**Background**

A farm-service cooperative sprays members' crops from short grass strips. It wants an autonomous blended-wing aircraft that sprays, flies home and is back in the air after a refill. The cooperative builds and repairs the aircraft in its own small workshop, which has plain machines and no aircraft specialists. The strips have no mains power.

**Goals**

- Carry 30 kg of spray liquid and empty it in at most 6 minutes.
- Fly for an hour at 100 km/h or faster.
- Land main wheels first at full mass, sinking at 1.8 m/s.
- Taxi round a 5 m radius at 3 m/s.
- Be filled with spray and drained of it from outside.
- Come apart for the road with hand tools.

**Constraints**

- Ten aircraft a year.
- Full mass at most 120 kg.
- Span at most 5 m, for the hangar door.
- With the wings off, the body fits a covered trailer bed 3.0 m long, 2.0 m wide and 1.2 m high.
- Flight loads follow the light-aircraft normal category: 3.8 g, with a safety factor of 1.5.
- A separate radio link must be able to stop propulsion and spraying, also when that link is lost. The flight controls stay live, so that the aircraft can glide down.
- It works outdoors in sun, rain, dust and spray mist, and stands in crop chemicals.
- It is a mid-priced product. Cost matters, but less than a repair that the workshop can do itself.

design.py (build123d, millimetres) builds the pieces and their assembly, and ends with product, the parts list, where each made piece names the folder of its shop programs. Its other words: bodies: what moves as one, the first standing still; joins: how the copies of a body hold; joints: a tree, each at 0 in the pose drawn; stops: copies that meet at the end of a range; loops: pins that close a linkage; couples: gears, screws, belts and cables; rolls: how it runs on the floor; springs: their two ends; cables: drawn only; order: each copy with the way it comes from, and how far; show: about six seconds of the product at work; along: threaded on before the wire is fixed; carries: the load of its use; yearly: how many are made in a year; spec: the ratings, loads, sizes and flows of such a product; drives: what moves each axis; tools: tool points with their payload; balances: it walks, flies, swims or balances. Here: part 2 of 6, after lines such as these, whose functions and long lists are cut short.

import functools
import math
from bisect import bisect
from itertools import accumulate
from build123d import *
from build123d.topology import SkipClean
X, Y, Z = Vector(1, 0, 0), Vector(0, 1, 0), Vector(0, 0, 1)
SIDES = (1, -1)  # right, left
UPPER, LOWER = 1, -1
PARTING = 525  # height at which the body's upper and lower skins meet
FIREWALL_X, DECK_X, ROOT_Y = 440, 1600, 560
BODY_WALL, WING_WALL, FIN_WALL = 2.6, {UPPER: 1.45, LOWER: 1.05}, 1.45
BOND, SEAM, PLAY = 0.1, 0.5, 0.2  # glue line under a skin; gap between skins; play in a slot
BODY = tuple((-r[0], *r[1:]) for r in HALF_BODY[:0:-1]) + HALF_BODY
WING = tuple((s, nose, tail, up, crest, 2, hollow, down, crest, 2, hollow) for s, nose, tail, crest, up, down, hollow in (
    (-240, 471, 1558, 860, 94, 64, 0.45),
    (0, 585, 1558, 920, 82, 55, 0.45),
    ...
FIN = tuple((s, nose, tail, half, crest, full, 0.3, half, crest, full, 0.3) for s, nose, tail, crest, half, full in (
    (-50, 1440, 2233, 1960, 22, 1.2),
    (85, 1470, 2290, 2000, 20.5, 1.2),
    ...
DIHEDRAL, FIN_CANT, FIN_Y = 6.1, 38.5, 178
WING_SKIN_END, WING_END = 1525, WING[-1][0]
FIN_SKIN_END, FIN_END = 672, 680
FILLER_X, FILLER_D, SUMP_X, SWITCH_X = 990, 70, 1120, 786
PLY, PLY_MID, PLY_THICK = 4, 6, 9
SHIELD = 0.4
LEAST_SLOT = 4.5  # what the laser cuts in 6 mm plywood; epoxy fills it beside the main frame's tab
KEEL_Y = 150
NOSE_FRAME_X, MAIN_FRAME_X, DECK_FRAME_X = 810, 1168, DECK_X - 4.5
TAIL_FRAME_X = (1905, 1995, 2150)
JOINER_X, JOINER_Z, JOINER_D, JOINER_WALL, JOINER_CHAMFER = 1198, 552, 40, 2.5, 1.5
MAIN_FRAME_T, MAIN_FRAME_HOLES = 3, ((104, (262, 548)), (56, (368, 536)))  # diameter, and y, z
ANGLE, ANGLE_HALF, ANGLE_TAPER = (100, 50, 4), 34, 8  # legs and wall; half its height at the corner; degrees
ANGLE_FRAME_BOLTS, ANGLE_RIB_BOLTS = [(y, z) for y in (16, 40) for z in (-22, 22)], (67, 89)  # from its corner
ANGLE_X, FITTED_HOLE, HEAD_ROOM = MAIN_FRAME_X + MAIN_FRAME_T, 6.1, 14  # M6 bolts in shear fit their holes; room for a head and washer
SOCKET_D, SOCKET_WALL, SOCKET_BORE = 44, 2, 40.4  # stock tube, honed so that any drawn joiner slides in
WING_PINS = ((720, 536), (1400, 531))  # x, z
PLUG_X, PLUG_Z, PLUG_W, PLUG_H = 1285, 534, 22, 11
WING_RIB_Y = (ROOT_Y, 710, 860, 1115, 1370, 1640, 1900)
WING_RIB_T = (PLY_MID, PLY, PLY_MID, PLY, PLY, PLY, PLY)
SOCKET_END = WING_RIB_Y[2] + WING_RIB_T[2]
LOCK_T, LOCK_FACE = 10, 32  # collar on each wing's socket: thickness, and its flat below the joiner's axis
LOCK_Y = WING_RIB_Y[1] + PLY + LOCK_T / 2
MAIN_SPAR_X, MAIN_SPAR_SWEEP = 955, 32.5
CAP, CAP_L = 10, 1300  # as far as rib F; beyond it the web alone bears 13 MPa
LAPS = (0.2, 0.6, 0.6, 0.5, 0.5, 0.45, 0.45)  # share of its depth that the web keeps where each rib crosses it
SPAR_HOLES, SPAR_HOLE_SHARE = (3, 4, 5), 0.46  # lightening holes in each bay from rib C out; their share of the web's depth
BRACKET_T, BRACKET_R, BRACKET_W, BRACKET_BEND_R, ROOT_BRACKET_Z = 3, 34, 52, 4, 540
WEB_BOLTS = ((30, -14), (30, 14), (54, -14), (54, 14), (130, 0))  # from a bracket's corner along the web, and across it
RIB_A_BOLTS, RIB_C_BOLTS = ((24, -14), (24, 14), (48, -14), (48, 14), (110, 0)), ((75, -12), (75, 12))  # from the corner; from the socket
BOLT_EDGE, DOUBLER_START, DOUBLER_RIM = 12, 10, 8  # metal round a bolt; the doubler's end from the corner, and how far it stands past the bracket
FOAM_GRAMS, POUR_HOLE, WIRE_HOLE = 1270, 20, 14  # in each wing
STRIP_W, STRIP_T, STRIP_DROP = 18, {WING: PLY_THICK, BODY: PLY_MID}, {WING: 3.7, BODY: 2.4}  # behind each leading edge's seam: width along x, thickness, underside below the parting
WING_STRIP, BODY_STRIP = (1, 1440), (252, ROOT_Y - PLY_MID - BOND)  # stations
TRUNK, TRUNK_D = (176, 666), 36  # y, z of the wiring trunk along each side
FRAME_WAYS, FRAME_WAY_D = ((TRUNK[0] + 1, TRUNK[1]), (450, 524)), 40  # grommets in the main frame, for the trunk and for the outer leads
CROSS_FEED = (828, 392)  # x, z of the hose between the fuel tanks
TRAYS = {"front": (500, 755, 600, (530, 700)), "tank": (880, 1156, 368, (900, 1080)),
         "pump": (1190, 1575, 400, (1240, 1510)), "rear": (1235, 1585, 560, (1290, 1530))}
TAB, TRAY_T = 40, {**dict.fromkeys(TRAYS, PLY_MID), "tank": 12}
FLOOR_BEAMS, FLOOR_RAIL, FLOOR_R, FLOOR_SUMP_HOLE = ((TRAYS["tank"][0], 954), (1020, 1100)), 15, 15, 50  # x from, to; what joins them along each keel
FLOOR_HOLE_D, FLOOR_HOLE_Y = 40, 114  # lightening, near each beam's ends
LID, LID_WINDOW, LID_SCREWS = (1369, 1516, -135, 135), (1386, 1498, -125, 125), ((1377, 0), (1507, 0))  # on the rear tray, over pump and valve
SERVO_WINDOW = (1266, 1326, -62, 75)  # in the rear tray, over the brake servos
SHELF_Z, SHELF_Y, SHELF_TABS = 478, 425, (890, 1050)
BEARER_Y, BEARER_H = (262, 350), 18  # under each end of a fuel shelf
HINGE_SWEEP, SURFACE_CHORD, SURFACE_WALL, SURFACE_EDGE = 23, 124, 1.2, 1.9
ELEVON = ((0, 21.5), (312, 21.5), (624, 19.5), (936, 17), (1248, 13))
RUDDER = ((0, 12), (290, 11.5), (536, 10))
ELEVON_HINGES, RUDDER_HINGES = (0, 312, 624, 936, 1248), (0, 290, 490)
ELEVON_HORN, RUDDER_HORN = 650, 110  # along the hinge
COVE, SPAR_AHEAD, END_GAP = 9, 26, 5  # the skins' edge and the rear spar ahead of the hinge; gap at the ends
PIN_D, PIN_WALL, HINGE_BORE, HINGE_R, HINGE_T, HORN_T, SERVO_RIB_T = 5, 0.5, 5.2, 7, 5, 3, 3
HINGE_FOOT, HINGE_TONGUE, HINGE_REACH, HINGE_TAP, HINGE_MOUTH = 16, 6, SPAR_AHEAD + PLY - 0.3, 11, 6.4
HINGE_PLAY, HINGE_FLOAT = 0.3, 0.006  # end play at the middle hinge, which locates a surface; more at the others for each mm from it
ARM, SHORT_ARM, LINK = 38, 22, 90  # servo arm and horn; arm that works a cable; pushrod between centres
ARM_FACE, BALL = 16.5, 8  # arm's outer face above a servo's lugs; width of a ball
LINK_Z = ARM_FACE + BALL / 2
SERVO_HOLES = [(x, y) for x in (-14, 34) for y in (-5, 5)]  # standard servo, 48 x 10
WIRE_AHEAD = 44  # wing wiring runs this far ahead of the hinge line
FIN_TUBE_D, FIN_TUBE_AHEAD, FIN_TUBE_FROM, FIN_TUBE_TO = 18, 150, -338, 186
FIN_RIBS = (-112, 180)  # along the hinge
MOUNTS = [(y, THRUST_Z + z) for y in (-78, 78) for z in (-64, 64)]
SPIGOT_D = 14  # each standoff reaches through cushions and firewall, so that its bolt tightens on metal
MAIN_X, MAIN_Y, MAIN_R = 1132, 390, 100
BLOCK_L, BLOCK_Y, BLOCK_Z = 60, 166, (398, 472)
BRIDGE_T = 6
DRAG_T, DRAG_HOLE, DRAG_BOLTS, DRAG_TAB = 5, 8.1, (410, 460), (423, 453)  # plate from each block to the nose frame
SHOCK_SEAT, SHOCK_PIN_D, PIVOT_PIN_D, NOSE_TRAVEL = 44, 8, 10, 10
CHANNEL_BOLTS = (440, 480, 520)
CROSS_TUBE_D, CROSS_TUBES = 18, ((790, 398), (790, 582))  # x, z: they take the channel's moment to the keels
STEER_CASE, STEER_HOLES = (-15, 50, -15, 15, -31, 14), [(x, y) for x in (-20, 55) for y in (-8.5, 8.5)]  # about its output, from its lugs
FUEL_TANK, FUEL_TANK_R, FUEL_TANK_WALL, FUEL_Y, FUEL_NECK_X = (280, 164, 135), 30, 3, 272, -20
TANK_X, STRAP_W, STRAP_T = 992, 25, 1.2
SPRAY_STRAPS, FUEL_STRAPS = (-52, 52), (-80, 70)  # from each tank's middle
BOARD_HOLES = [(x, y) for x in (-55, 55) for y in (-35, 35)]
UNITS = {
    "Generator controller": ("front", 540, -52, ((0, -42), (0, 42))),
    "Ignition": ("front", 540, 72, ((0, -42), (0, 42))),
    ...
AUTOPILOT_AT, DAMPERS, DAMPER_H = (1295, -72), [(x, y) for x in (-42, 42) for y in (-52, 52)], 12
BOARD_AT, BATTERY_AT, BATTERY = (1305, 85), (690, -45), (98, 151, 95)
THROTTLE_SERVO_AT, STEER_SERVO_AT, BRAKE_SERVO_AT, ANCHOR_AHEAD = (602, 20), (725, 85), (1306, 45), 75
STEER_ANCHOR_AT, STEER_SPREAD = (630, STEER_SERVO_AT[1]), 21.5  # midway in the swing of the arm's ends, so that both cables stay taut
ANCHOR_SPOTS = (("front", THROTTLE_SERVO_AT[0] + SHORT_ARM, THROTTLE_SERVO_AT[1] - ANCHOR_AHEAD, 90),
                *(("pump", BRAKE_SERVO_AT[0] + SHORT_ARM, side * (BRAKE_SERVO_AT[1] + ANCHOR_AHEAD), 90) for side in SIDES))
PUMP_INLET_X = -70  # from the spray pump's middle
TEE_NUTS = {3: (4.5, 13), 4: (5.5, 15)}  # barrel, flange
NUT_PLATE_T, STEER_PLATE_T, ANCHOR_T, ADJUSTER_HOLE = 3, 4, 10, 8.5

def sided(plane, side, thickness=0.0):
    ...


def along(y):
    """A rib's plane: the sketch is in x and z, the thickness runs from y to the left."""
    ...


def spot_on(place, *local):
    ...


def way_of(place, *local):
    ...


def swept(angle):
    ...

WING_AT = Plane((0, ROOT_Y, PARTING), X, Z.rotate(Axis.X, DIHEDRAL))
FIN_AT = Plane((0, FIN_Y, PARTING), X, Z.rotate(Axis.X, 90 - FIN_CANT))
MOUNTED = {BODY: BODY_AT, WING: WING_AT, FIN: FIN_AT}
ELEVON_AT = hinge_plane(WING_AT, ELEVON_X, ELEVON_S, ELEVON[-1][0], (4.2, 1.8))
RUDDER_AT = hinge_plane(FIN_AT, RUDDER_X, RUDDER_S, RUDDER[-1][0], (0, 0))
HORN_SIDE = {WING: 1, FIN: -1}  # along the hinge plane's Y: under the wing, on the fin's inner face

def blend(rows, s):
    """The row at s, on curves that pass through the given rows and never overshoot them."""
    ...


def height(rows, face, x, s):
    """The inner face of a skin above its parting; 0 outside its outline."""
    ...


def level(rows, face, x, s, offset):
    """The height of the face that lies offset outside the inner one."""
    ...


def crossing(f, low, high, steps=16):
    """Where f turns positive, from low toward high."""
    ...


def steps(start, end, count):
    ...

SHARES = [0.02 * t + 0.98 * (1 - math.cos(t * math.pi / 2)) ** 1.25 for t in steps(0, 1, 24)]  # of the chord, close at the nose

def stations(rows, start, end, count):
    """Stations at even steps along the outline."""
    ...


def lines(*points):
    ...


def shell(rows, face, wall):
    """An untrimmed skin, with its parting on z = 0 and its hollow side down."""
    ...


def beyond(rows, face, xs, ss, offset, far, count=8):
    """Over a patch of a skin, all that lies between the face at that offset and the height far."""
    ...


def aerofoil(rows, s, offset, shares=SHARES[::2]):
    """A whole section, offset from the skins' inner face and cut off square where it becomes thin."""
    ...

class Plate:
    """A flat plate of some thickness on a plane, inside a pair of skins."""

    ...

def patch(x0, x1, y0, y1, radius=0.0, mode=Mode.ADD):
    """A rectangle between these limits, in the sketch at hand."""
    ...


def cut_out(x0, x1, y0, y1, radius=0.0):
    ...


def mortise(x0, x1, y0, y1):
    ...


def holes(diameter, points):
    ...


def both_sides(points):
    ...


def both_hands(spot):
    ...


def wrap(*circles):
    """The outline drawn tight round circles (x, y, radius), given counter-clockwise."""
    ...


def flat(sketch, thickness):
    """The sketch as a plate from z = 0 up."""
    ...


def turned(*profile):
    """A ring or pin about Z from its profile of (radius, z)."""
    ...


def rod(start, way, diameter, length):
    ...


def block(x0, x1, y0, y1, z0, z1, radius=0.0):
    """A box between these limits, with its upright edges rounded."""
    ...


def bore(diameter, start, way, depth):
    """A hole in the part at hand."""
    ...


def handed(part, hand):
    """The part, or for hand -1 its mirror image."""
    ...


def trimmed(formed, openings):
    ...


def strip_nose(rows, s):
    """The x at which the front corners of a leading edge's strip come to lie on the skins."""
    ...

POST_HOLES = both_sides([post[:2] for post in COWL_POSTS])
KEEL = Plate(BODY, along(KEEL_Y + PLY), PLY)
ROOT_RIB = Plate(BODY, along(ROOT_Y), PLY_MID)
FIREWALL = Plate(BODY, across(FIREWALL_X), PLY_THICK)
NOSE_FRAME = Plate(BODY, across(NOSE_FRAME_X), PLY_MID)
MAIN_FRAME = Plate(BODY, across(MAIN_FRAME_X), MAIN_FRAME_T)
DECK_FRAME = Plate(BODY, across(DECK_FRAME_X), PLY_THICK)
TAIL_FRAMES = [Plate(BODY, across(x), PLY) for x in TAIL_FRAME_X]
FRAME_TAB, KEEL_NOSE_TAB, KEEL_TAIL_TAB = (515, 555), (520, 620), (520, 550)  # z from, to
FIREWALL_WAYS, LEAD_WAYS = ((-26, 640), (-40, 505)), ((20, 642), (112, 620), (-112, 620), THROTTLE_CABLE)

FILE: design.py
FIREWALL_WAY_D, LEAD_WAY_D, RIB_WAY_D, SKIN_WAY_D = 18, 11, 11, 14
THICK_LEAD, THIN_LEAD = 13, 5
SWITCH_BOLTS = ((-30, 744), (30, 744))
FIN_SOCKET_S, FIN_SOCKET_TAB = (-66, 16), (-45, -5)  # stations
ANGLE_CORNERS = ((ROOT_Y - PLY_MID, -1, PLY_MID), (KEEL_Y + PLY, 1, PLY))  # at root rib and keel: y, the way along the frame, the wood's thickness
ANGLE_RIB_HOLES = [(ANGLE_X + run, JOINER_Z) for run in ANGLE_RIB_BOLTS]


def make_keel():
    with BuildSketch() as plan:
        add(KEEL.outline(FIREWALL_X + PLY_THICK, TAIL_FRAME_X[0]))
        patch(FIREWALL_X + PLAY, FIREWALL_X + PLY_THICK, *KEEL_NOSE_TAB)
        patch(TAIL_FRAME_X[0], TAIL_FRAME_X[0] + PLY - PLAY, *KEEL_TAIL_TAB)
        for frame in (NOSE_FRAME, MAIN_FRAME, DECK_FRAME):
            cut_out(*KEEL.meets(frame), PARTING - PLAY / 2, 800)
        for which, (_, _, z, tabs) in TRAYS.items():
            for x in tabs:
                mortise(x - TAB / 2, x + TAB / 2, z, z + TRAY_T[which])
        for x in SHELF_TABS:
            mortise(x - TAB / 2, x + TAB / 2, SHELF_Z, SHELF_Z + PLY_MID)
        mortise(MAIN_FRAME_X - BRIDGE_T, MAIN_FRAME_X, *BLOCK_Z)
        holes(JOINER_D + PLAY, [(JOINER_X, JOINER_Z)])
        holes(FITTED_HOLE, ANGLE_RIB_HOLES)
        holes(CROSS_TUBE_D + PLAY, CROSS_TUBES)
        holes(12, [CROSS_FEED])
        for start, end, low, high in ((490, 745, 0, 585), (490, 785, 622, 800), (850, 1125, 510, 800), (850, 1125, 400, 458),
                                      (1198, 1255, 425, 500), (1280, 1570, 414, 545), (1245, 1570, 580, 800), (1635, 1875, 0, 800)):
            add(KEEL.window(start, end, 26, low, high), mode=Mode.SUBTRACT)
    return flat(plan, PLY)


def make_root_rib():
    with BuildSketch() as plan:
        add(ROOT_RIB.outline(ROOT_RIB.limit(900, 500, 24), ROOT_RIB.limit(900, 1600, 8)))
        for frame in (NOSE_FRAME, MAIN_FRAME):
            front, back = ROOT_RIB.meets(frame)
            cut_out(min(front, back - LEAST_SLOT), back, FRAME_TAB[0] - PLAY / 2, FRAME_TAB[1] + PLAY / 2)
        holes(JOINER_D + PLAY, [(JOINER_X, JOINER_Z)])
        with Locations(*WING_PINS):
            SlotOverall(18, 16.2, mode=Mode.SUBTRACT)
        mortise(PLUG_X - PLUG_W / 2, PLUG_X + PLUG_W / 2, PLUG_Z - PLUG_H / 2, PLUG_Z + PLUG_H / 2)
        holes(FITTED_HOLE, ANGLE_RIB_HOLES)
        xs, zs = zip(*rib_bolts(0))
        cut_out(min(xs) - 9, max(xs) + 9, min(zs) - 9, max(zs) + 9, 9)  # the nuts of the wing's root bracket
        for diameter, x in ((40, 660), (44, 770), (70, 1000), (70, 1095), (36, 1345)):
            holes(diameter, [(x, ROOT_BRACKET_Z)])
    return flat(plan, PLY_MID)


def firewall_sketch(plate):
    half = plate.limit(0, 300, 30)
    with BuildSketch() as plan:
        add(plate.outline(-half, half))
        holes(SPIGOT_D + PLAY, MOUNTS)
        holes(4.5, POST_HOLES)
        holes(FIREWALL_WAY_D, FIREWALL_WAYS)
        holes(LEAD_WAY_D, LEAD_WAYS)
    return plan


def make_firewall():
    with BuildSketch() as plan:
        add(firewall_sketch(FIREWALL).sketch)
        for side in SIDES:
            mortise(*sorted((side * KEEL_Y, side * (KEEL_Y + 0.7 * PLY_THICK))), *KEEL_NOSE_TAB)
    return flat(plan, PLY_THICK)


def make_fire_shield():
    return flat(firewall_sketch(FIREWALL), SHIELD)


def frame_features(plate, half, tabbed):
    """A frame's outline, its slots for the keels, and its tabs for the root ribs, in the sketch at hand."""
    add(plate.outline(-half, half))
    for side in SIDES:
        cut_out(side * (KEEL_Y - PLAY / 2), side * (KEEL_Y + PLY + PLAY / 2), 300, PARTING + PLAY / 2)
        if tabbed:
            patch(side * half, side * (ROOT_Y - PLAY), *FRAME_TAB)


def frame_windows(plate, rim, *windows):
    for start, end, low, high in windows:
        for span in {(start, end), (-end, -start)}:
            add(plate.window(*span, rim, low, high), mode=Mode.SUBTRACT)


def make_nose_frame():
    with BuildSketch() as plan:
        frame_features(NOSE_FRAME, ROOT_Y - PLY_MID, True)
        frame_windows(NOSE_FRAME, 26, (50, 125, 0, 585), (-125, 125, 615, 712), (180, 320, 505, 610), (188, 250, 0, 480), (355, 525, 0, 800))
        holes(TRUNK_D, both_sides([TRUNK]))
        holes(6.6, [(0, z) for z in CHANNEL_BOLTS])
        holes(TEE_NUTS[4][0], SWITCH_BOLTS)
        for side in SIDES:
            mortise(*sorted((side * (BLOCK_Y - DRAG_T), side * BLOCK_Y)), *DRAG_TAB)
    return flat(plan, PLY_MID)


def make_main_frame():
    """Below the keels' slots the gear bridge ties its halves together."""
    with BuildSketch() as plan:
        frame_features(MAIN_FRAME, ROOT_Y - PLY_MID, True)
        frame_windows(MAIN_FRAME, 16, (-132, 132, 0, 704))
        for diameter, spot in MAIN_FRAME_HOLES:
            holes(diameter, both_sides([spot]))
        holes(FRAME_WAY_D, both_sides(FRAME_WAYS))
        holes(FITTED_HOLE, both_sides([(corner + way * y, JOINER_Z + z) for corner, way, _ in ANGLE_CORNERS for y, z in ANGLE_FRAME_BOLTS]))
        block_bolt_holes()
    return flat(plan, MAIN_FRAME_T)


def make_joiner_angle():
    """Its short leg is bolted to the main frame; its long leg rings the joiner, and is bonded and bolted to a root rib or a keel."""
    long, short, wall = ANGLE
    end = ANGLE_HALF - long * math.tan(math.radians(ANGLE_TAPER))
    with BuildPart() as angle:
        with BuildSketch(Plane.XZ):
            Polygon((0, -ANGLE_HALF), (long, -end), (long, end), (0, ANGLE_HALF), align=None)
            holes(JOINER_D + PLAY, [(JOINER_X - ANGLE_X, 0)])
            holes(FITTED_HOLE, [(run, 0) for run in ANGLE_RIB_BOLTS])
        extrude(amount=short, dir=Y)
        add(block(wall, long, wall, short, -ANGLE_HALF, ANGLE_HALF), mode=Mode.SUBTRACT)
        for y, z in ANGLE_FRAME_BOLTS:
            bore(FITTED_HOLE, (0, y, z), X, wall)
    return angle.part


def make_deck_frame():
    with BuildSketch() as plan:
        frame_features(DECK_FRAME, DECK_FRAME.limit(0, 500), False)
        frame_windows(DECK_FRAME, 26, (-132, 132, 0, 800), (172, 245, 0, 800))
    return flat(plan, PLY_THICK)


def make_tail_frame(k):
    plate = TAIL_FRAMES[k]
    half = plate.limit(0, 300, 12)
    with BuildSketch() as plan:
        add(plate.outline(-half, half))
        frame_windows(plate, 20 if k < 2 else 14, (-105, 105, 0, 800))
        for side in SIDES:
            if k == 0:
                mortise(*sorted((side * KEEL_Y, side * (KEEL_Y + PLY))), *KEEL_TAIL_TAB)
            if k < 2:
                y, z = plate.local(spot_on(FIN_AT.location, 0, sum(FIN_SOCKET_TAB) / 2, 0))
                holes(12 + PLAY, [(side * y, z)])
    return flat(plan, PLY)


def unit_holes(tray):
    return [(x + dx, y + dy) for on, x, y, spots in UNITS.values() if on == tray for dx, dy in spots]


def servo_window(diameter=3.4):
    """The cut-out and holes of a standard servo, at the locations at hand."""
    cut_out(-10.3, 30.3, -10.3, 10.3, 1)
    holes(diameter, SERVO_HOLES)


def steering_window(diameter):
    """The cut-out and holes of the steering servo, at the locations at hand."""
    front, back, left, right = STEER_CASE[:4]
    cut_out(front - 0.3, back + 0.3, left - 0.3, right + 0.3, 1)
    holes(diameter, STEER_HOLES)


def tray_outline(which):
    start, end, _, tabs = TRAYS[which]
    patch(start, end, -KEEL_Y, KEEL_Y)
    for x in tabs:
        patch(x - TAB / 2, x + TAB / 2, PLAY - KEEL_Y - PLY, KEEL_Y + PLY - PLAY)
    if unit_holes(which):
        holes(TEE_NUTS[4][0], unit_holes(which))
    if pegs := [(x, y) for on, x, y, _ in ANCHOR_SPOTS if on == which]:
        holes(8 + PLAY, pegs)


def strap_slots(points, turn=0):
    with Locations(*points):
        RectangleRounded(STRAP_W + 3, 5, 2, rotation=turn, mode=Mode.SUBTRACT)


def make_front_tray():
    with BuildSketch() as plan:
        tray_outline("front")
        with Locations(Location(THROTTLE_SERVO_AT, -90)):
            servo_window()
        with Locations(Location(STEER_SERVO_AT, 180)):
            steering_window(4.5)
        holes(8 + PLAY, [(STEER_ANCHOR_AT[0], STEER_ANCHOR_AT[1] + side * STEER_SPREAD) for side in SIDES])
        cut_out(578, 602, 50, 120, 8)  # steering cables
        holes(24, [(ANCHOR_SPOTS[0][1], -108)])  # throttle cable
        cut_out(BATTERY_AT[0] - 35, BATTERY_AT[0] + 35, BATTERY_AT[1] - 62, BATTERY_AT[1] + 62, 12)  # with the battery out, a hand reaches the nose leg's pins
        strap_slots([(BATTERY_AT[0] + side * (BATTERY[0] / 2 + 1), BATTERY_AT[1]) for side in SIDES], 90)
    return flat(plan, PLY_MID)


def make_tank_floor():
    (_, gap_from), (gap_to, back), ring = *FLOOR_BEAMS, TRAYS["tank"][1] - SUMP_X
    with BuildSketch() as plan:
        tray_outline("tank")
        cut_out(gap_from, gap_to, FLOOR_RAIL - KEEL_Y, KEEL_Y - FLOOR_RAIL, FLOOR_R)
        for side in SIDES:
            cut_out(back, SUMP_X + ring + FLOOR_R, side * ring, side * (KEEL_Y + 2 * FLOOR_R), FLOOR_R)
        cut_out(SUMP_X, SUMP_X + ring, -ring, ring)
        with Locations((SUMP_X, 0)):
            Circle(ring)
        holes(FLOOR_SUMP_HOLE, [(SUMP_X, 0)])
        holes(FLOOR_HOLE_D, [spot for beam in FLOOR_BEAMS for spot in both_hands((sum(beam) / 2, FLOOR_HOLE_Y))])
        for x in SPRAY_STRAPS:
            strap_slots([(TANK_X + x, side * (KEEL_Y - 2)) for side in SIDES])
    return flat(plan, TRAY_T["tank"])


def make_pump_floor():
    with BuildSketch() as plan:
        tray_outline("pump")
        for side in SIDES:
            with Locations(Location((BRAKE_SERVO_AT[0], side * BRAKE_SERVO_AT[1]), 180)):
                servo_window()
            holes(14, [(BRAKE_SERVO_AT[0] - 55, side * BRAKE_SERVO_AT[1])])
        holes(20, [(UNITS["Spray pump"][1] + PUMP_INLET_X, UNITS["Spray pump"][2])])
        cut_out(1346, 1386, -20, 100, 15)
        cut_out(1400, 1560, -14, 20, 15)
        cut_out(1215, 1320, -20, 20, 15)
        for side in SIDES:
            cut_out(1215, 1300, side * 72, side * 128, 15)
            cut_out(1508, 1555, side * 42, side * 128, 15)
    return flat(plan, PLY_MID)


def make_rear_tray():
    with BuildSketch() as plan:
        tray_outline("rear")
        holes(TEE_NUTS[4][0], [*LID_SCREWS, *((AUTOPILOT_AT[0] + x, AUTOPILOT_AT[1] + y) for x, y in DAMPERS)])
        holes(TEE_NUTS[3][0], [(BOARD_AT[0] + x, BOARD_AT[1] + y) for x, y in BOARD_HOLES])
        cut_out(*LID_WINDOW, 8)
        cut_out(*SERVO_WINDOW, 8)
        cut_out(1372, 1398, 85, 135, 12)
    return flat(plan, PLY_MID)


def make_tray_lid():
    """Lifts out with the servo hub, so that pump and valve can be changed through the rear hatch."""
    with BuildSketch() as plan:
        patch(*LID, 8)
        holes(4.5, LID_SCREWS)
        holes(TEE_NUTS[4][0], unit_holes("lid"))
        cut_out(1470, 1496, -55, 55, 12)
        cut_out(1340, 1398, 85, 160, 12)
    return flat(plan, PLY_MID)


def make_nut_plate():
    """Bonded under a tray, for the screws of a servo."""
    with BuildSketch() as plan:
        patch(-20, 40, -14.5, 14.5, 4)
        servo_window(3)
    return flat(plan, NUT_PLATE_T)


def make_steering_nut_plate():
    with BuildSketch() as plan:
        patch(-28, 63, -22, 22, 4)
        steering_window(4)
    return flat(plan, STEER_PLATE_T)


def make_fuel_shelf():
    with BuildSketch() as plan:
        patch(NOSE_FRAME_X + PLY_MID + PLAY / 2, MAIN_FRAME_X - PLAY / 2, KEEL_Y + PLY, SHELF_Y)
        for x in SHELF_TABS:
            patch(x - TAB / 2, x + TAB / 2, KEEL_Y + PLAY, KEEL_Y + PLY)
        for x in FUEL_STRAPS:
            strap_slots([(TANK_X + x, FUEL_Y + side * (FUEL_TANK[1] / 2 + 1)) for side in SIDES])
        for start, end in ((TANK_X - 52, TANK_X + 42), (MAIN_X - 30, MAIN_X + 18)):  # the aft one gives a wrench its way to the leg's bolts
            cut_out(start, end, FUEL_Y - 55, FUEL_Y + 60, 15)
        cut_out(NOSE_FRAME_X, CROSS_FEED[0] + 16, 200, 245, 6)
        cut_out(848, 888, 262, 340, 15)
        cut_out(MAIN_X - 30, MAIN_X + 18, 355, 405, 15)
        holes(TEE_NUTS[4][0], [(x, -y) for x, y in unit_holes("shelf")])
    return flat(plan, PLY_MID)


def make_shelf_bearer():
    """Bonded to a frame; an end of a fuel shelf lies on it."""
    with BuildSketch() as plan:
        patch(*BEARER_Y, SHELF_Z - BEARER_H, SHELF_Z)
    return flat(plan, PLY_THICK)


def make_tube(diameter, wall, length):
    with BuildPart() as tube:
        with BuildSketch():
            Circle(diameter / 2)
            if wall:
                Circle(diameter / 2 - wall, mode=Mode.SUBTRACT)
        extrude(amount=length)
    return tube.part


JOINER = (JOINER_D, JOINER_WALL, 2 * WING_RIB_Y[2])
WING_SOCKET = (SOCKET_D, (SOCKET_D - SOCKET_BORE) / 2, SOCKET_END - ROOT_Y)
FIN_TUBE = (FIN_TUBE_D, 2, FIN_TUBE_TO - FIN_TUBE_FROM)
CROSS_TUBE = (CROSS_TUBE_D, 2, 2 * (KEEL_Y + PLY + 2))
ELEVON_PIN = (PIN_D, PIN_WALL, ELEVON_HINGES[-1] + HINGE_T + 5)
RUDDER_PIN = (PIN_D, PIN_WALL, RUDDER_HINGES[-1] + HINGE_T + 20)
LOCK_HOLES = {JOINER: (6.5, [JOINER[2] / 2 + side * LOCK_Y for side in SIDES]), WING_SOCKET: (6.5, [LOCK_Y - ROOT_Y])}  # diameter, and how far along
# Turned profiles are (radius, z)
WING_PIN = ((5, 0), (6, 0), (8, 2.5), (8, 2 * PLY_MID + 3), (14, 2 * PLY_MID + 3), (14, 2 * PLY_MID + 6), (5, 2 * PLY_MID + 6))


def make_locked_tube(size):
    """The joiner or a socket; the lock screw enters through its wall on the side of x."""
    diameter, spots = LOCK_HOLES[size]
    with BuildPart() as tube:
        add(make_tube(*size))
        if size == JOINER:
            chamfer(tube.edges().filter_by(GeomType.CIRCLE).group_by(SortBy.RADIUS)[-1], JOINER_CHAMFER)
        for z in spots:
            bore(diameter, (0, 0, z), X, size[0])
    return tube.part


def lock_collar_sketch():
    with BuildSketch() as plan:
        Circle(SOCKET_D / 2 + 8)
        patch(0, LOCK_FACE, -13, 13, 2)
        holes(SOCKET_D + PLAY, [(0, 0)])
    return plan


def make_lock_collar():
    # Its screw, reached through a hole in the lower skin, pins the wing to the joiner
    with BuildPart() as collar:
        extrude(lock_collar_sketch().sketch, LOCK_T, dir=Z)
        bore(6, (0, 0, LOCK_T / 2), X, LOCK_FACE)
    return collar.part


def make_turned(profile):
    with BuildPart() as piece:
        with BuildSketch(Plane.XZ):
            Polygon(*profile, align=None)
        revolve(axis=Axis.Z)
    return piece.part


# ================================================================ wings
def upright(point, way, thickness):
    """An upright plate of the right wing; its aft face passes through the point."""
    run = Vector(way.X, way.Y, 0).normalized()
    aft = run.cross(Z)
    return Plate(WING, Plane(Vector(point.X, point.Y, 0) - aft * thickness, run, aft), thickness)


def wing_parting(y):
    return PARTING + (y - ROOT_Y) * math.tan(math.radians(DIHEDRAL))


WING_RIBS = [Plate(WING, along(y + t), t) for y, t in zip(WING_RIB_Y, WING_RIB_T)]
MAIN_SPAR = upright(Vector(MAIN_SPAR_X, ROOT_Y), swept(MAIN_SPAR_SWEEP), PLY_MID)
CAP_ROOM = Plate(WING, MAIN_SPAR.plane.offset(PLY_MID), CAP)  # the caps lie on the web's aft face
HINGE_SEATS = {WING: Plane(ELEVON_AT.origin, ELEVON_AT.z_dir.cross(Z), ELEVON_AT.z_dir), FIN: RUDDER_AT}  # x is square to the spar that carries the hinges
REAR_SPAR = upright(spot_on(HINGE_SEATS[WING].location, -SPAR_AHEAD, 0, 0), ELEVON_AT.z_dir, PLY)
HORN_W = {WING: ELEVON_HORN, FIN: RUDDER_HORN}
SERVO_RIB_W = {rows: w + HORN_T - ARM_FACE for rows, w in HORN_W.items()}  # face on which the servo's lugs lie
HINGED = {WING: ELEVON_AT, FIN: RUDDER_AT}
SERVO_RIBS = {rows: Plate(rows, plane.offset(SERVO_RIB_W[rows] - SERVO_RIB_T), SERVO_RIB_T) for rows, plane in HINGED.items()}


def hinge_plan(rows):
    """A hinge line seen square to its skins: x runs aft, y along the hinge."""
    local = MOUNTED[rows].location.inverse() * HINGED[rows].location
    return Location((local.position.X, local.position.Y), -HINGE_SWEEP)


def servo_opening(rows):
    """The opening through which a servo is changed, and the notch that the horn swings into, in the sketch at hand."""
    with Locations(hinge_plan(rows)):
        patch(-LINK - 29, -LINK + 41, SERVO_RIB_W[rows] + 3, SERVO_RIB_W[rows] + 52, 5)
        patch(-COVE - 12, 0, HORN_W[rows] - 3.5, HORN_W[rows] + HORN_T + 3.5, 3.5)


@functools.cache
def wing_skin(face):
    lean = face * math.tan(math.radians(DIHEDRAL))
    nose, tail = blend(WING, 0)[:2]
    root = [(x, SEAM + lean * height(WING, face, x, 0) + max(lean, 0) * (WING_WALL[face] + 1)) for x in (nose + (tail - nose) * u for u in SHARES[2::2])]
    with BuildSketch() as openings:
        with BuildLine():
            Spline(*root)
            Polyline(root[-1], (tail + 30, root[-1][1]), (tail + 30, -300), (400, -300), (400, root[0][1]), root[0])
        make_face()
        patch(1800, 2300, WING_SKIN_END, 1700)
        with Locations(hinge_plan(WING)):
            patch(-COVE, 200, -END_GAP, ELEVON[-1][0] + END_GAP, 3.5)
        if face == LOWER:
            servo_opening(WING)
            with Locations(tuple(WING_AT.to_local_coords(Vector(JOINER_X, LOCK_Y, JOINER_Z - 60)))[:2]):
                Circle(7)
    return trimmed(shell(WING, face, WING_WALL[face]), openings)


def make_wing_skin(side, face):
    return handed(wing_skin(face), side * face)


def skin_place(rows, side, face):
    return sided(MOUNTED[rows], side) * Rot(0 if face == UPPER else 180, 0, 0)


def wire_way(y):
    """The point of the right wing's wiring run at that y."""
    start = spot_on(ELEVON_AT.location, -WIRE_AHEAD, 0, 0)
    return start + ELEVON_AT.z_dir * (y - start.Y) / ELEVON_AT.z_dir.Y

def lap(spar, k):
    """The height at which a spar and the so-manyth rib lap each other."""
    if spar is REAR_SPAR:
        return wing_parting(WING_RIB_Y[k])
    low, top = (spar.edge(sum(spar.meets(WING_RIBS[k])) / 2, up) for up in (-1, 1))
    return round(low + LAPS[k] * (top - low))


@functools.cache
def cap_line(face):
    """A straight cap as near to its skin as it can lie: where its axis starts on the web, and how it rises."""
    start = CAP_ROOM.meets(WING_RIBS[0])[1] + 2
    runs = steps(0, CAP_L, 30)
    edge = [CAP_ROOM.edge(start + run, face) for run in runs]
    rise = (edge[-1] - edge[0]) / CAP_L
    return start, edge[0] - face * (max(face * (edge[0] + rise * run - z) for run, z in zip(runs, edge)) + CAP / 2 + 0.5), rise


def cap_plane(face):
    start, z, rise = cap_line(face)
    return Plane(CAP_ROOM.plane.location * Location((start, z), math.degrees(math.atan(rise))))


def make_spar_cap():
    with BuildSketch() as plan:
        patch(0, CAP_L, -CAP / 2, CAP / 2)
    return flat(plan, CAP)


# Brackets: the root's lies on rib A and on the web's front face; the other rings the socket on rib C and lies on the web's aft face
SWEEP = math.radians(MAIN_SPAR_SWEEP)
BRACKET_REACH = JOINER_X - MAIN_SPAR_X - (WING_RIB_Y[2] - ROOT_Y) * math.tan(SWEEP)  # from its corner to the socket
BRACKET_BEND, BRACKET_UP = 90 - MAIN_SPAR_SWEEP, Vector(-math.sin(SWEEP), 0, math.cos(SWEEP))
BRACKET_SETBACK, BRACKET_FOLD = BRACKET_T * math.tan(math.radians(BRACKET_BEND) / 2), 10  # the inner faces' corner; where each leg starts
# By rib: the bracket's corner, with x along the rib and z off it; and the bolts of the leg that lies there
BRACKETS = {0: Plane((MAIN_SPAR_X + PLY_MID * (math.tan(SWEEP) - 1 / math.cos(SWEEP)), ROOT_Y + PLY_MID, ROOT_BRACKET_Z), -X, Y),
            2: Plane((JOINER_X - BRACKET_REACH, WING_RIB_Y[2], JOINER_Z), X, -Y)}
RIB_BOLTS = {0: RIB_A_BOLTS, 2: [(BRACKET_REACH + x, y) for x, y in RIB_C_BOLTS]}
ON_WEB = Plane((0, 0, 0), BRACKET_UP, BRACKET_UP.cross(Y))  # from a bracket's corner: x runs along the web, z into it


def rib_bolts(k):
    return [WING_RIBS[k].local(spot_on(BRACKETS[k].location, x, y, 0)) for x, y in RIB_BOLTS[k]]


def tongue(bolts, start=BRACKET_FOLD, rim=0.0):
    """A bracket's leg round four near bolts and a far one, in the sketch at hand."""
    (near, _), (far, _), half = *bolts[-2:], BRACKET_W / 2 + rim
    patch(start, near, -half, half)
    add(wrap((near, 0, half), (far, 0, BOLT_EDGE + rim)))


def rib_leg_sketch(k):
    """The leg of a bracket that lies on its rib, in the sketch at hand."""
    if k == 0:
        return tongue(RIB_BOLTS[k])
    patch(BRACKET_FOLD, BRACKET_REACH, -BRACKET_W / 2, BRACKET_W / 2)
    add(wrap((BRACKET_REACH, 0, BRACKET_R), *((x, y, BOLT_EDGE) for x, y in RIB_BOLTS[k])))
    holes(SOCKET_D + PLAY, [(BRACKET_REACH, 0)])


def make_bracket(k):
    corner, up = Vector(BRACKET_SETBACK, BRACKET_T), Vector(BRACKET_UP.X, BRACKET_UP.Z)
    with BuildPart() as bracket:
        with BuildSketch():
            rib_leg_sketch(k)
            holes(FITTED_HOLE, RIB_BOLTS[k])
        extrude(amount=BRACKET_T, dir=Z)
        add(bent(Vector(BRACKET_FOLD, BRACKET_T), corner, corner + up * (BRACKET_FOLD - BRACKET_SETBACK), BRACKET_T, BRACKET_BEND_R, BRACKET_W).rotate(Axis.X, 90))
        with BuildSketch(ON_WEB):
            tongue(WEB_BOLTS)
            holes(FITTED_HOLE, WEB_BOLTS)
        extrude(amount=BRACKET_T, dir=-ON_WEB.z_dir)
    return bracket.part


def make_spar_doubler():
    """Bonded to the web, opposite a bracket."""
    with BuildSketch() as plan:
        tongue(WEB_BOLTS, DOUBLER_START, DOUBLER_RIM)
        holes(FITTED_HOLE, WEB_BOLTS)
    return flat(plan, PLY_MID)


@functools.cache
def make_wing_rib(k):
    rib, y = WING_RIBS[k], WING_RIB_Y[k]
    nose, tail = blend(WING, y - ROOT_Y)[:2]
    crest, (main, rear) = (2 * nose + tail) / 3, (rib.meets(spar) for spar in (MAIN_SPAR, REAR_SPAR))
    start, end = rib.limit(crest, nose - 20, 20), rib.limit(crest, tail + 20, 8) if k < 2 else rear[1] - 2
    outer_face, strip_z = y + rib.thickness, wing_parting(y) - STRIP_DROP[WING]
    with BuildSketch() as plan:
        add(rib.outline(start, end))
        for span, spar in ((main, MAIN_SPAR), (rear, REAR_SPAR)):
            cut_out(*span, 400, lap(spar, k) + PLAY / 2)
        cut_out(400, strip_nose(WING, WING_AT.to_local_coords(Vector(0, outer_face, wing_parting(outer_face))).Y) + STRIP_W + 1,
                strip_z - BOND / 4, strip_z + wing_parting(outer_face) - wing_parting(y) + STRIP_T[WING] + BOND / 4)
        for face in (UPPER, LOWER):
            first, z, rise = cap_line(face)
            runs = [u - first for u in CAP_ROOM.meets(rib)]
            if 0 < runs[0] < CAP_L:
                cut_out(*rib.meets(CAP_ROOM), face * (min(face * (z + rise * run) for run in runs) - CAP / 2 - BOND), z + face * 300)
        if k < 3:
            holes(SOCKET_D + PLAY, [(JOINER_X, JOINER_Z)])
        if k in BRACKETS:
            holes(FITTED_HOLE, rib_bolts(k))
        if k == 0:  # it takes the spar's root to socket and pins, so it has round holes instead of windows; the foam is poured through them
            holes(16.2, WING_PINS)
            mortise(PLUG_X - PLUG_W / 2, PLUG_X + PLUG_W / 2, PLUG_Z - PLUG_H / 2, PLUG_Z + PLUG_H / 2)
            holes(56, [(x, ROOT_BRACKET_Z) for x in (782, 1030, 1115)])
            holes(HEAD_ROOM, ANGLE_RIB_HOLES)
        else:
            holes(WIRE_HOLE, [rib.local(wire_way(y + rib.thickness / 2))])
            if k < 3:  # the foam passes here and through the windows
                holes(2 * POUR_HOLE, [(wire_way(y).X - 70, wing_parting(y) + 8)])
            for a, b in ((max(start + 55, 765), main[0] - 25), (main[1] + 35, JOINER_X - 45 if k < 3 else wire_way(y).X - 25)):
                if b - a > 45:
                    add(rib.window(a, b, 13), mode=Mode.SUBTRACT)
    return flat(plan, rib.thickness)


def spar_features(spar, end):
    """A spar's outline and its slots for the ribs, in the sketch at hand; gives the bays between them."""
    slots = [spar.meets(rib) for rib in WING_RIBS]
    add(spar.outline(slots[0][0] + spar.thickness * spar.plane.x_dir.X / spar.plane.x_dir.Y + PLAY, end))
    for k, span in enumerate(slots):
        cut_out(*span, lap(spar, k) - PLAY / 2, 800)
    return [(a[1], b[0]) for a, b in zip(slots, slots[1:])]


@functools.cache
def make_main_spar():
    with BuildSketch() as plan:
        for (start, end), count in zip(spar_features(MAIN_SPAR, MAIN_SPAR.meets(WING_RIBS[-1])[1] + 40)[2:], SPAR_HOLES):
            for u in steps(start, end, count + 1)[1:-1]:
                top, low = MAIN_SPAR.edge(u, 1), MAIN_SPAR.edge(u, -1)
                holes(round(SPAR_HOLE_SHARE * (top - low)), [(u, (top + low) / 2)])
        holes(FITTED_HOLE, [MAIN_SPAR.local(spot_on(bracket.location * ON_WEB.location, x, y, 0)) for bracket in BRACKETS.values() for x, y in WEB_BOLTS])
    return flat(plan, PLY_MID)


def hinge_mortises(spar, rows, hinges):
    """Mortises for the hinges' tongues and the servo rib's tab, in the sketch at hand."""
    run = spar.plane.to_local_coords(spar.plane.origin + HINGED[rows].z_dir)
    for plane, w, width, high in (*((HINGE_SEATS[rows], w, HINGE_T, HINGE_TONGUE + PLAY) for w in hinges), (HINGED[rows], SERVO_RIB_W[rows] - SERVO_RIB_T / 2, SERVO_RIB_T, 8.5)):
        with Locations(spar.local(spot_on(plane.location, -SPAR_AHEAD - PLY / 2, 0, w))):
            Rectangle(width + PLAY, high, rotation=math.degrees(math.atan2(run.Y, run.X)), mode=Mode.SUBTRACT)


@functools.cache
def make_rear_spar():
    with BuildSketch() as plan:
        for bay in spar_features(REAR_SPAR, REAR_SPAR.local(spot_on(ELEVON_AT.location, 0, 0, ELEVON[-1][0] + 11))[0])[:2]:
            u = sum(bay) / 2
            holes(POUR_HOLE, [(u, (REAR_SPAR.edge(u, 1) + REAR_SPAR.edge(u, -1)) / 2)])
        hinge_mortises(REAR_SPAR, WING, ELEVON_HINGES)
    return flat(plan, PLY)


def make_servo_rib(rows):
    rib, face = SERVO_RIBS[rows], -SPAR_AHEAD - PLY - (1.5 if rows == WING else 0)
    with BuildSketch() as plan:
        add(rib.outline(-LINK - 30, face))
        patch(face, -SPAR_AHEAD - 0.5, -4, 4)
        with Locations((-LINK, 0)):
            servo_window(3)
        holes(RIB_WAY_D, [(-WIRE_AHEAD, 0)])
    return flat(plan, SERVO_RIB_T)


def dam(plate, piece):
    """The whole of a rib's or a spar's plane, but for the windows that let the foam through."""
    face = piece.faces().sort_by(Axis.Z)[0]
    windows = [Solid.extrude(Face(wire), Z * plate.thickness) for wire in face.inner_wires() if wire.bounding_box().size.Y > WIRE_HOLE + 3]
    return block(-400, 2400, 400, 800, 0, plate.thickness).cut(*windows).moved(plate.plane.location)


@functools.cache
def make_wing_foam():
    # Poured through rib A while the closed wing lies on its lower tool; it fills the wing as far as rib G and bonds to both skins
    # Tape and paper sleeves keep it from the servo, the leads and the lock screw. They are left off, and the room round each bracket is a plain box
    first, last = WING_RIB_Y[0] + WING_RIB_T[0], WING_RIB_Y[-1]
    hinges, servo = WING_AT.location * hinge_plan(WING), SERVO_RIB_W[WING]
    strip = [(blend(WING, s)[0] + STRIP_W + 8, s) for s in steps(-30, WING_STRIP[1], 14)]
    with BuildSketch(WING_AT) as nose:
        with BuildLine():
            Spline(*strip)
            Polyline(strip[-1], (400, strip[-1][1]), (400, strip[0][1]), strip[0])
        make_face()
    rooms = [block(0, 2400, 400, first, 400, 800), block(0, 2400, last, 2200, 400, 800), extrude(nose.sketch, 100, both=True),
             block(-SPAR_AHEAD - PLY / 2, 400, -END_GAP, 1600, -60, 60).moved(hinges), block(-SPAR_AHEAD - PLY / 2, 400, -80, 0, -60, 60).moved(hinges) & block(0, 2400, WING_RIB_Y[2] + 1, 2200, 400, 800),
             *(dam(WING_RIBS[k], make_wing_rib(k)) for k in range(1, len(WING_RIBS) - 1)), dam(MAIN_SPAR, make_main_spar()), dam(REAR_SPAR, make_rear_spar()),
             *(block(-20, CAP_L + 1, -face * (CAP / 2 + BOND), face * 40, -1, CAP + BOND).moved(cap_plane(face).location) for face in (UPPER, LOWER))]
    for k, bracket in BRACKETS.items():
        half = BRACKET_R + 2
        rooms += [block(-10, RIB_BOLTS[k][-1][0] + BOLT_EDGE + 2, -half, half, -PLY_MID - 12, 12).moved(bracket.location),
                  block(0, WEB_BOLTS[-1][0] + BOLT_EDGE + DOUBLER_RIM + 1, -half - 1, half + 1, -11, 2 * PLY_MID + 12).moved(bracket.location * ON_WEB.location)]
    turn = Vector(PLUG_X, 610, PLUG_Z)
    rooms += [rod((JOINER_X, ROOT_Y, JOINER_Z), Y, SOCKET_D + 1, SOCKET_END - ROOT_Y + 2), block(JOINER_X - 32, JOINER_X + 32, LOCK_Y - 8, LOCK_Y + 8, 400, JOINER_Z + 32),
              *(rod((x, ROOT_Y, z), Y, 30, PLY_MID + 4) for x, z in WING_PINS), block(PLUG_X - 15, PLUG_X + 15, ROOT_Y, turn.Y + 6, PLUG_Z - 10, PLUG_Z + 10),
              rod(turn, wire_way(660) - turn, WIRE_HOLE + 4, (wire_way(660) - turn).length + 6), rod(wire_way(655), ELEVON_AT.z_dir, WIRE_HOLE - 1, 1500),
              block(-LINK - 32, -SPAR_AHEAD - 1, servo - 36, servo + 54, -70, 70).moved(hinges), block(-LINK + 6, -WIRE_AHEAD, -9, 9, servo - 110, servo).moved(ELEVON_AT.location),
              *(rod((-SPAR_AHEAD - 1, 0, w), -X, PENNY_WASHER[1] + 2, 9).moved(HINGE_SEATS[WING].location) for w in ELEVON_HINGES[:-1])]
    with BuildPart() as foam:
        add(Solid.make_loft([aerofoil(WING, s, -BOND, SHARES) for s in stations(WING, -20, last - ROOT_Y + 20, 28)]).moved(WING_AT.location))
        for room in rooms:
            add(room, mode=Mode.SUBTRACT, clean=False)
    return foam.part


LIGHT_X = 2124


@functools.cache
def make_right_tip():
    spigot = WING_SKIN_END - 9
    with BuildPart() as tip:
        add(Solid.make_loft([aerofoil(WING, s, sum(WING_WALL.values()) / 2) for s in steps(WING_SKIN_END + BOND, WING_END, 5)]))
        add(Solid.make_loft([aerofoil(WING, s, -BOND) for s in (spigot, WING_SKIN_END + 2)]))
        add(Solid.make_loft([aerofoil(WING, s, -1.8) for s in steps(spigot - 1, WING_END - 22, 4)]), mode=Mode.SUBTRACT)
        bore(6.2, (LIGHT_X, WING_END, 0), -Y, 8)
        bore(4.5, (LIGHT_X, WING_END - 6, 0), Vector(-1, -1, 0), 40)
        hinge_line = WING_AT.location.inverse() * ELEVON_AT.location
        bore(PIN_D + 0.5, spot_on(hinge_line, 0, 0, ELEVON[-1][0]), way_of(hinge_line, Z), 200)  # the hinge pin is drawn through it
    return tip.part


def make_left_tip():
    return handed(make_right_tip(), -1)


def blister_body(rows, wall):
    face = -HORN_SIDE[rows]
    sections = []
    for a, half, high in ((-LINK - 44, 7, 22), (-LINK - 32, 17, 40), (-LINK - 12, 20, 49), (-LINK + 14, 20, 50), (-LINK + 42, 18, 47)):
        plane = Plane((a + (wall if a < -LINK - 40 else bool(wall)), SERVO_RIB_W[rows] + LINK_Z, 0), Y, X)
        points = [Vector((half - wall) * math.cos(t), face * (high - wall) * math.sin(t) ** 0.6) for t in (math.radians(d) for d in (0, 8, 30, 60, 90, 120, 150, 172, 179.999))]
        points[-1] = Vector(wall - half, 0)
        sections.append(hinge_plan(rows) * plane.location * Wire([*lines(points[-1], points[0]), Edge.make_spline(points)]))
    return Solid.make_loft(sections)


@functools.cache
def blister(rows):
    """The cover of a servo's opening, with a blister over its arm that is open aft for the pushrod."""
    w, face = SERVO_RIB_W[rows], -HORN_SIDE[rows]
    centre = spot_on(hinge_plan(rows), -LINK, w + 27, 0)
    patch_of_skin = (centre.X - 70, centre.X + 70), (centre.Y - 60, centre.Y + 60)
    seat = BOND / 4 + (WING_WALL[LOWER] if rows == WING else FIN_WALL)
    plate = block(-LINK - 38, -LINK + 52, w - 7, w + 61, 0, face * 60, 12).moved(hinge_plan(rows))
    mouth = block(-LINK + 30, -LINK + 60, w + LINK_Z - 9, w + LINK_Z + 9, 0, face * 36).moved(hinge_plan(rows))
    with BuildPart() as cover:
        add([blister_body(rows, 0), plate.cut(beyond(rows, face, *patch_of_skin, seat + 2.4, 70))])
        for cutter in (beyond(rows, face, *patch_of_skin, seat, -10), blister_body(rows, 3), mouth):
            add(cutter, mode=Mode.SUBTRACT)
    return cover.part


def make_blister(rows, side):
    return handed(blister(rows), side)


# ================================================================ fins
FIN_SPAR = Plate(FIN, Plane(spot_on(RUDDER_AT.location, -SPAR_AHEAD, 0, 0), RUDDER_AT.z_dir, -RUDDER_AT.x_dir), PLY)
FIN_RIB_PLATES = [Plate(FIN, RUDDER_AT.offset(w), PLY) for w in FIN_RIBS]


def fin_root(face, x):
    """The station at which a fin's skin comes within a glue line of the body."""
    def clear(s):
        spots = [spot_on(FIN_AT.location, x, s, face * h) for h in (height(FIN, face, x, s), height(FIN, face, x, s) + FIN_WALL + 0.1)]
        return min(p.Z - PARTING - level(BODY, UPPER, p.X, p.Y, BODY_WALL + 0.6) for p in spots)
    return crossing(clear, -20, 170, 12)


@functools.cache
def fin_skin(face):
    root = [(x, fin_root(face, x)) for x in steps(1440, 2290, 34)]
    with BuildSketch() as openings:
        with BuildLine():
            Spline(*root)
            Polyline(root[-1], (2340, root[-1][1]), (2340, -60), (1400, -60), (1400, root[0][1]), root[0])
        make_face()
        patch(2200, 2600, FIN_SKIN_END, 760)
        with Locations(hinge_plan(FIN)):
            patch(-COVE, 200, -END_GAP, 700, 3.5)
        if face == UPPER:
            servo_opening(FIN)
    return trimmed(shell(FIN, face, FIN_WALL), openings)


def make_fin_skin(side, face):
    return handed(fin_skin(face), side * face)


def make_fin_spar():
    with BuildSketch() as plan:
        add(FIN_SPAR.outline(FIN_RIBS[0] - 14, RUDDER_HINGES[-1] + 16))
        hinge_mortises(FIN_SPAR, FIN, RUDDER_HINGES)
        for w in FIN_RIBS:
            mortise(w, w + PLY, -4, 4)
    return flat(plan, PLY)


def make_fin_rib(k):
    rib = FIN_RIB_PLATES[k]
    with BuildSketch() as plan:
        add(rib.outline(rib.limit(-120, -330, 9), -SPAR_AHEAD - PLY))
        patch(-SPAR_AHEAD - PLY, -SPAR_AHEAD - PLAY, -4, 4)
        holes(FIN_TUBE_D + PLAY, [(-FIN_TUBE_AHEAD, 0)])
        with Locations((-88, 0)):
            SlotOverall(70, 16 - 4 * k, mode=Mode.SUBTRACT)
    return flat(plan, PLY)


def make_fin_cap():
    with BuildPart() as cap:
        add(Solid.make_loft([aerofoil(FIN, s, FIN_WALL) for s in (FIN_SKIN_END + BOND, FIN_END)]))
        add(Solid.make_loft([aerofoil(FIN, s, -BOND) for s in (FIN_SKIN_END - 8, FIN_SKIN_END + 2)]))
        add(block(-COVE - 3, 200, 400, 700, -30, 30).moved(hinge_plan(FIN)), mode=Mode.SUBTRACT)
    return cap.part


def make_fin_socket():
    # Bonded between two tail frames; the fin's tube is bonded into it
    front, back = TAIL_FRAME_X[0] + PLY + PLAY / 2, TAIL_FRAME_X[1] - PLAY / 2
    foot, way = spot_on(hinge_plan(FIN), -FIN_TUBE_AHEAD, FIN_TUBE_FROM, 0), swept(HINGE_SWEEP)
    with BuildPart() as socket:
        add(block(front, back, *FIN_SOCKET_S, -5, 5))
        for x in (front, back - 7):
            add(block(x, x + 7, *FIN_SOCKET_S, -12, 12))
        add(rod((front - PLY + PLAY, sum(FIN_SOCKET_TAB) / 2, 0), X, 12, 5))
        add(rod((back + PLY - PLAY, sum(FIN_SOCKET_TAB) / 2, 0), -X, 12, 5))
        add(rod(foot - way * 4, way, FIN_TUBE_D + 12, 84))
        bore(FIN_TUBE_D + PLAY, foot, way, 120)
        bore(8, foot, -way, 20)
    return socket.part


# ================================================================ elevons and ruddervators
def wedge(radius, w, wall=0.0, end=SURFACE_CHORD):
    """A control surface's section: a round nose about the hinge, and flat faces to the trailing edge."""
    r, tail = radius - wall, SURFACE_EDGE - wall
    if wall:
        end, tail = end - 10, tail + 10 * (radius - SURFACE_EDGE) / end
    lean = math.asin((r - tail) / end)
    shoulder = r * math.sin(lean), r * math.cos(lean)
    a, b = Vector(*shoulder, w), Vector(shoulder[0], -shoulder[1], w)
    return Wire([*lines(b, (end, -tail, w), (end, tail, w), a), Edge.make_three_point_arc(a, (-r, 0, w), b)])


def nose_radius(joints, w):
    k = min(bisect(joints, (w,)), len(joints) - 1) or 1
    (w0, r0), (w1, r1) = joints[k - 1:k + 1]
    return r0 + (r1 - r0) * (w - w0) / (w1 - w0)


def make_surface(joints, k, hinges, horn, skew=0.0):
    (start, r0), (end, r1) = joints[k:k + 2]
    last = k == len(joints) - 2
    over = SURFACE_CHORD * math.tan(math.radians(skew)) * last
    radius = lambda w: r0 + (r1 - r0) * (w - start) / (end - start)
    solid = lambda a, b, wall: Solid.make_loft([wedge(radius(w), w, wall) for w in (a, b)], ruled=True)
    ribs = sorted({start, end, *(w for w in (*hinges, horn + HORN_T / 2) if start < w < end)})
    notches = {w: HINGE_T / 2 + HINGE_PLAY + HINGE_FLOAT * abs(w - hinges[len(hinges) // 2]) for w in hinges}  # half of each one's width
    # A sleeve guides the pin from one hinge to the next
    guides = [rod((0, 0, start), Z, PIN_D + 3, end - start), *(block(-30, 13, -30, 30, w - half - 4, w + half + 4) for w, half in notches.items())]
    with BuildPart() as surface:
        add(solid(start + PLAY / 4 * bool(k), end + over - PLAY / 4 * (not last), 0))
        for a, b in zip(ribs, ribs[1:]):
            add(solid(a + 6, b - 6 - 4 * bool(over and b == end), SURFACE_WALL).cut(*guides), mode=Mode.SUBTRACT)
        if over:
            split(bisect_by=Plane((0, 0, end), z_dir=(-math.sin(math.radians(skew)), 0, math.cos(math.radians(skew)))), keep=Keep.BOTTOM)
        bore(PIN_D + 0.3, (0, 0, start - 1), Z, end - start + 20)
        bore(6, (62, 0, start - 1), Z, end - start - 12 * last + 2)  # lets the powder out
        for w, half in notches.items():
            add([block(-30, 10, -30, 30, w - half, w + half), turned((0, -2), (PIN_D / 2, -2), (PIN_D / 2 + 1.5, 0), (0, 0)).moved(Pos(0, 0, w - half))], mode=Mode.SUBTRACT)
        add(block(-30, 45 + PLAY / 2, -30, 30, horn - PLAY / 2, horn + HORN_T + PLAY / 2), mode=Mode.SUBTRACT)
        if k:
            bore(5.2, (30, 0, start - 1), Z, 8)
        if not last:
            add(turned((0, end - 1), (2.5, end - 1), (2.5, end + 4), (2, end + 5), (0, end + 5)).moved(Pos(30, 0, 0)))
    return surface.part


def make_elevon(k):
    return make_surface(ELEVON, k, ELEVON_HINGES, ELEVON_HORN)


def make_ruddervator(k):
    return make_surface(RUDDER, k, RUDDER_HINGES, RUDDER_HORN, HINGE_SWEEP)


def make_horn(joints, w):
    with BuildSketch() as plan:
        add(Face(wedge(nose_radius(joints, w) - 0.3, 0)))
        cut_out(45, 200, -30, 30)
        add(wrap((0, 0, 8), (30, 0, 6), (0, ARM, 5)))
        holes(PIN_D + 0.3, [(0, 0)])
        holes(3, [(0, ARM)])
    return flat(plan, HORN_T)


def make_hinge():
    """Its foot stands on the spar and its tongue in a mortise; a screw from the spar's other side draws it tight."""
    with BuildPart() as hinge:
        with BuildSketch():
            add(wrap((0, 0, HINGE_R), (-SPAR_AHEAD + 9, 0, HINGE_FOOT / 2)))
            patch(-SPAR_AHEAD, -SPAR_AHEAD + 9, -HINGE_FOOT / 2, HINGE_FOOT / 2)
            patch(-HINGE_REACH, 0, -HINGE_TONGUE / 2, HINGE_TONGUE / 2)
            holes(HINGE_BORE, [(0, 0)])
        extrude(amount=HINGE_T, dir=Z)
        add(turned((0, HINGE_T - HINGE_MOUTH / 2), (HINGE_MOUTH / 2, HINGE_T), (0, HINGE_T)), mode=Mode.SUBTRACT)
        bore(3, (-HINGE_REACH, 0, HINGE_T / 2), X, HINGE_TAP)
    return hinge.part


def make_lock_hinge():
    """The outermost hinge of a surface: its set screw holds the pin."""
    with BuildPart() as hinge:
        add(make_hinge())
        bore(3, (0, 0, HINGE_T / 2), Y, HINGE_R + 1)
    return hinge.part


PUSHROD_WIRE, PUSHROD_L, PUSHROD_THREAD = 3.6, LINK - 20, 15


def make_pushrod():
    with BuildPart() as pushrod:
        add(rod((0, 0, 0), X, PUSHROD_WIRE, PUSHROD_L))
        for x in (0, PUSHROD_L - PUSHROD_THREAD):
            add(rod((x, 0, 0), X, 4, PUSHROD_THREAD))
    return pushrod.part


# ================================================================ standard parts
CAP_HEADS = {3: (5.5, 3), 4: (7, 4), 5: (8.5, 5), 6: (10, 6), 8: (13, 8)}  # ISO 4762: across, high
BUTTON_HEADS = {4: (7.6, 2.2), 5: (9.5, 2.75), 6: (10.5, 3.3), 8: (14, 4.4)}  # ISO 7380
NUTS = {4: (7, 3.2, 5), 6: (10, 5.2, 7), 8: (13, 6.8, 9.2), 12: (18, 10.8, 14.4)}  # ISO 7040: flats, hexagon, whole
WASHERS = {4: (4.3, 9, 0.8), 6: (6.4, 12, 1.6), 8: (8.4, 16, 1.6), 12: (13, 24, 2.5)}  # ISO 7089
LARGE_WASHER, SNUBBING_WASHER = (8.4, 24, 2), (9, 28, 3)  # ISO 7093, ISO 7094
PENNY_WASHER = (3.2, 12, 1)
THIN_NUT = 4  # ISO 4035 M8
CLIPS = {SHOCK_PIN_D: (6, 12, 0.7), PIVOT_PIN_D: (8, 16, 1)}  # DIN 6799: groove, outside, thickness


def make_screw(d, length, heads=CAP_HEADS):
    across_head, high = heads[d]
    top = 0.45 if heads is CAP_HEADS else 0.25
    shoulder = 0.9 if heads is CAP_HEADS else 0.3
    with BuildPart() as screw:
        add(turned((0, -length), (0.4 * d, -length), (d / 2, 0.1 * d - length), (d / 2, 0), (across_head / 2, 0), (across_head / 2, shoulder * high), (top * across_head, high), (0, high)))
        with BuildSketch(Plane.XY.offset(high)):
            RegularPolygon(0.8 * top * across_head * 0.8, 6)
        extrude(amount=-0.55 * high, mode=Mode.SUBTRACT)
    return screw.part


def make_nut(d):
    flats, hexagon, high = NUTS[d]
    with BuildPart() as nut:
        with BuildSketch():
            RegularPolygon(flats / 2, 6, major_radius=False)
        extrude(amount=high)
        add(turned((d / 2, 0), (flats / 2, 0), (0.6 * flats, 0.08 * flats), (0.6 * flats, hexagon), (0.47 * flats, hexagon), (0.4 * flats, high), (d / 2, high)), mode=Mode.INTERSECT)
    return nut.part


def make_thin_nut():
    with BuildSketch() as plan:
        RegularPolygon(6.5, 6, major_radius=False)
        holes(8, [(0, 0)])
    return flat(plan, THIN_NUT)


def make_ring(inside, outside, length):
    return make_tube(outside, (outside - inside) / 2, length)
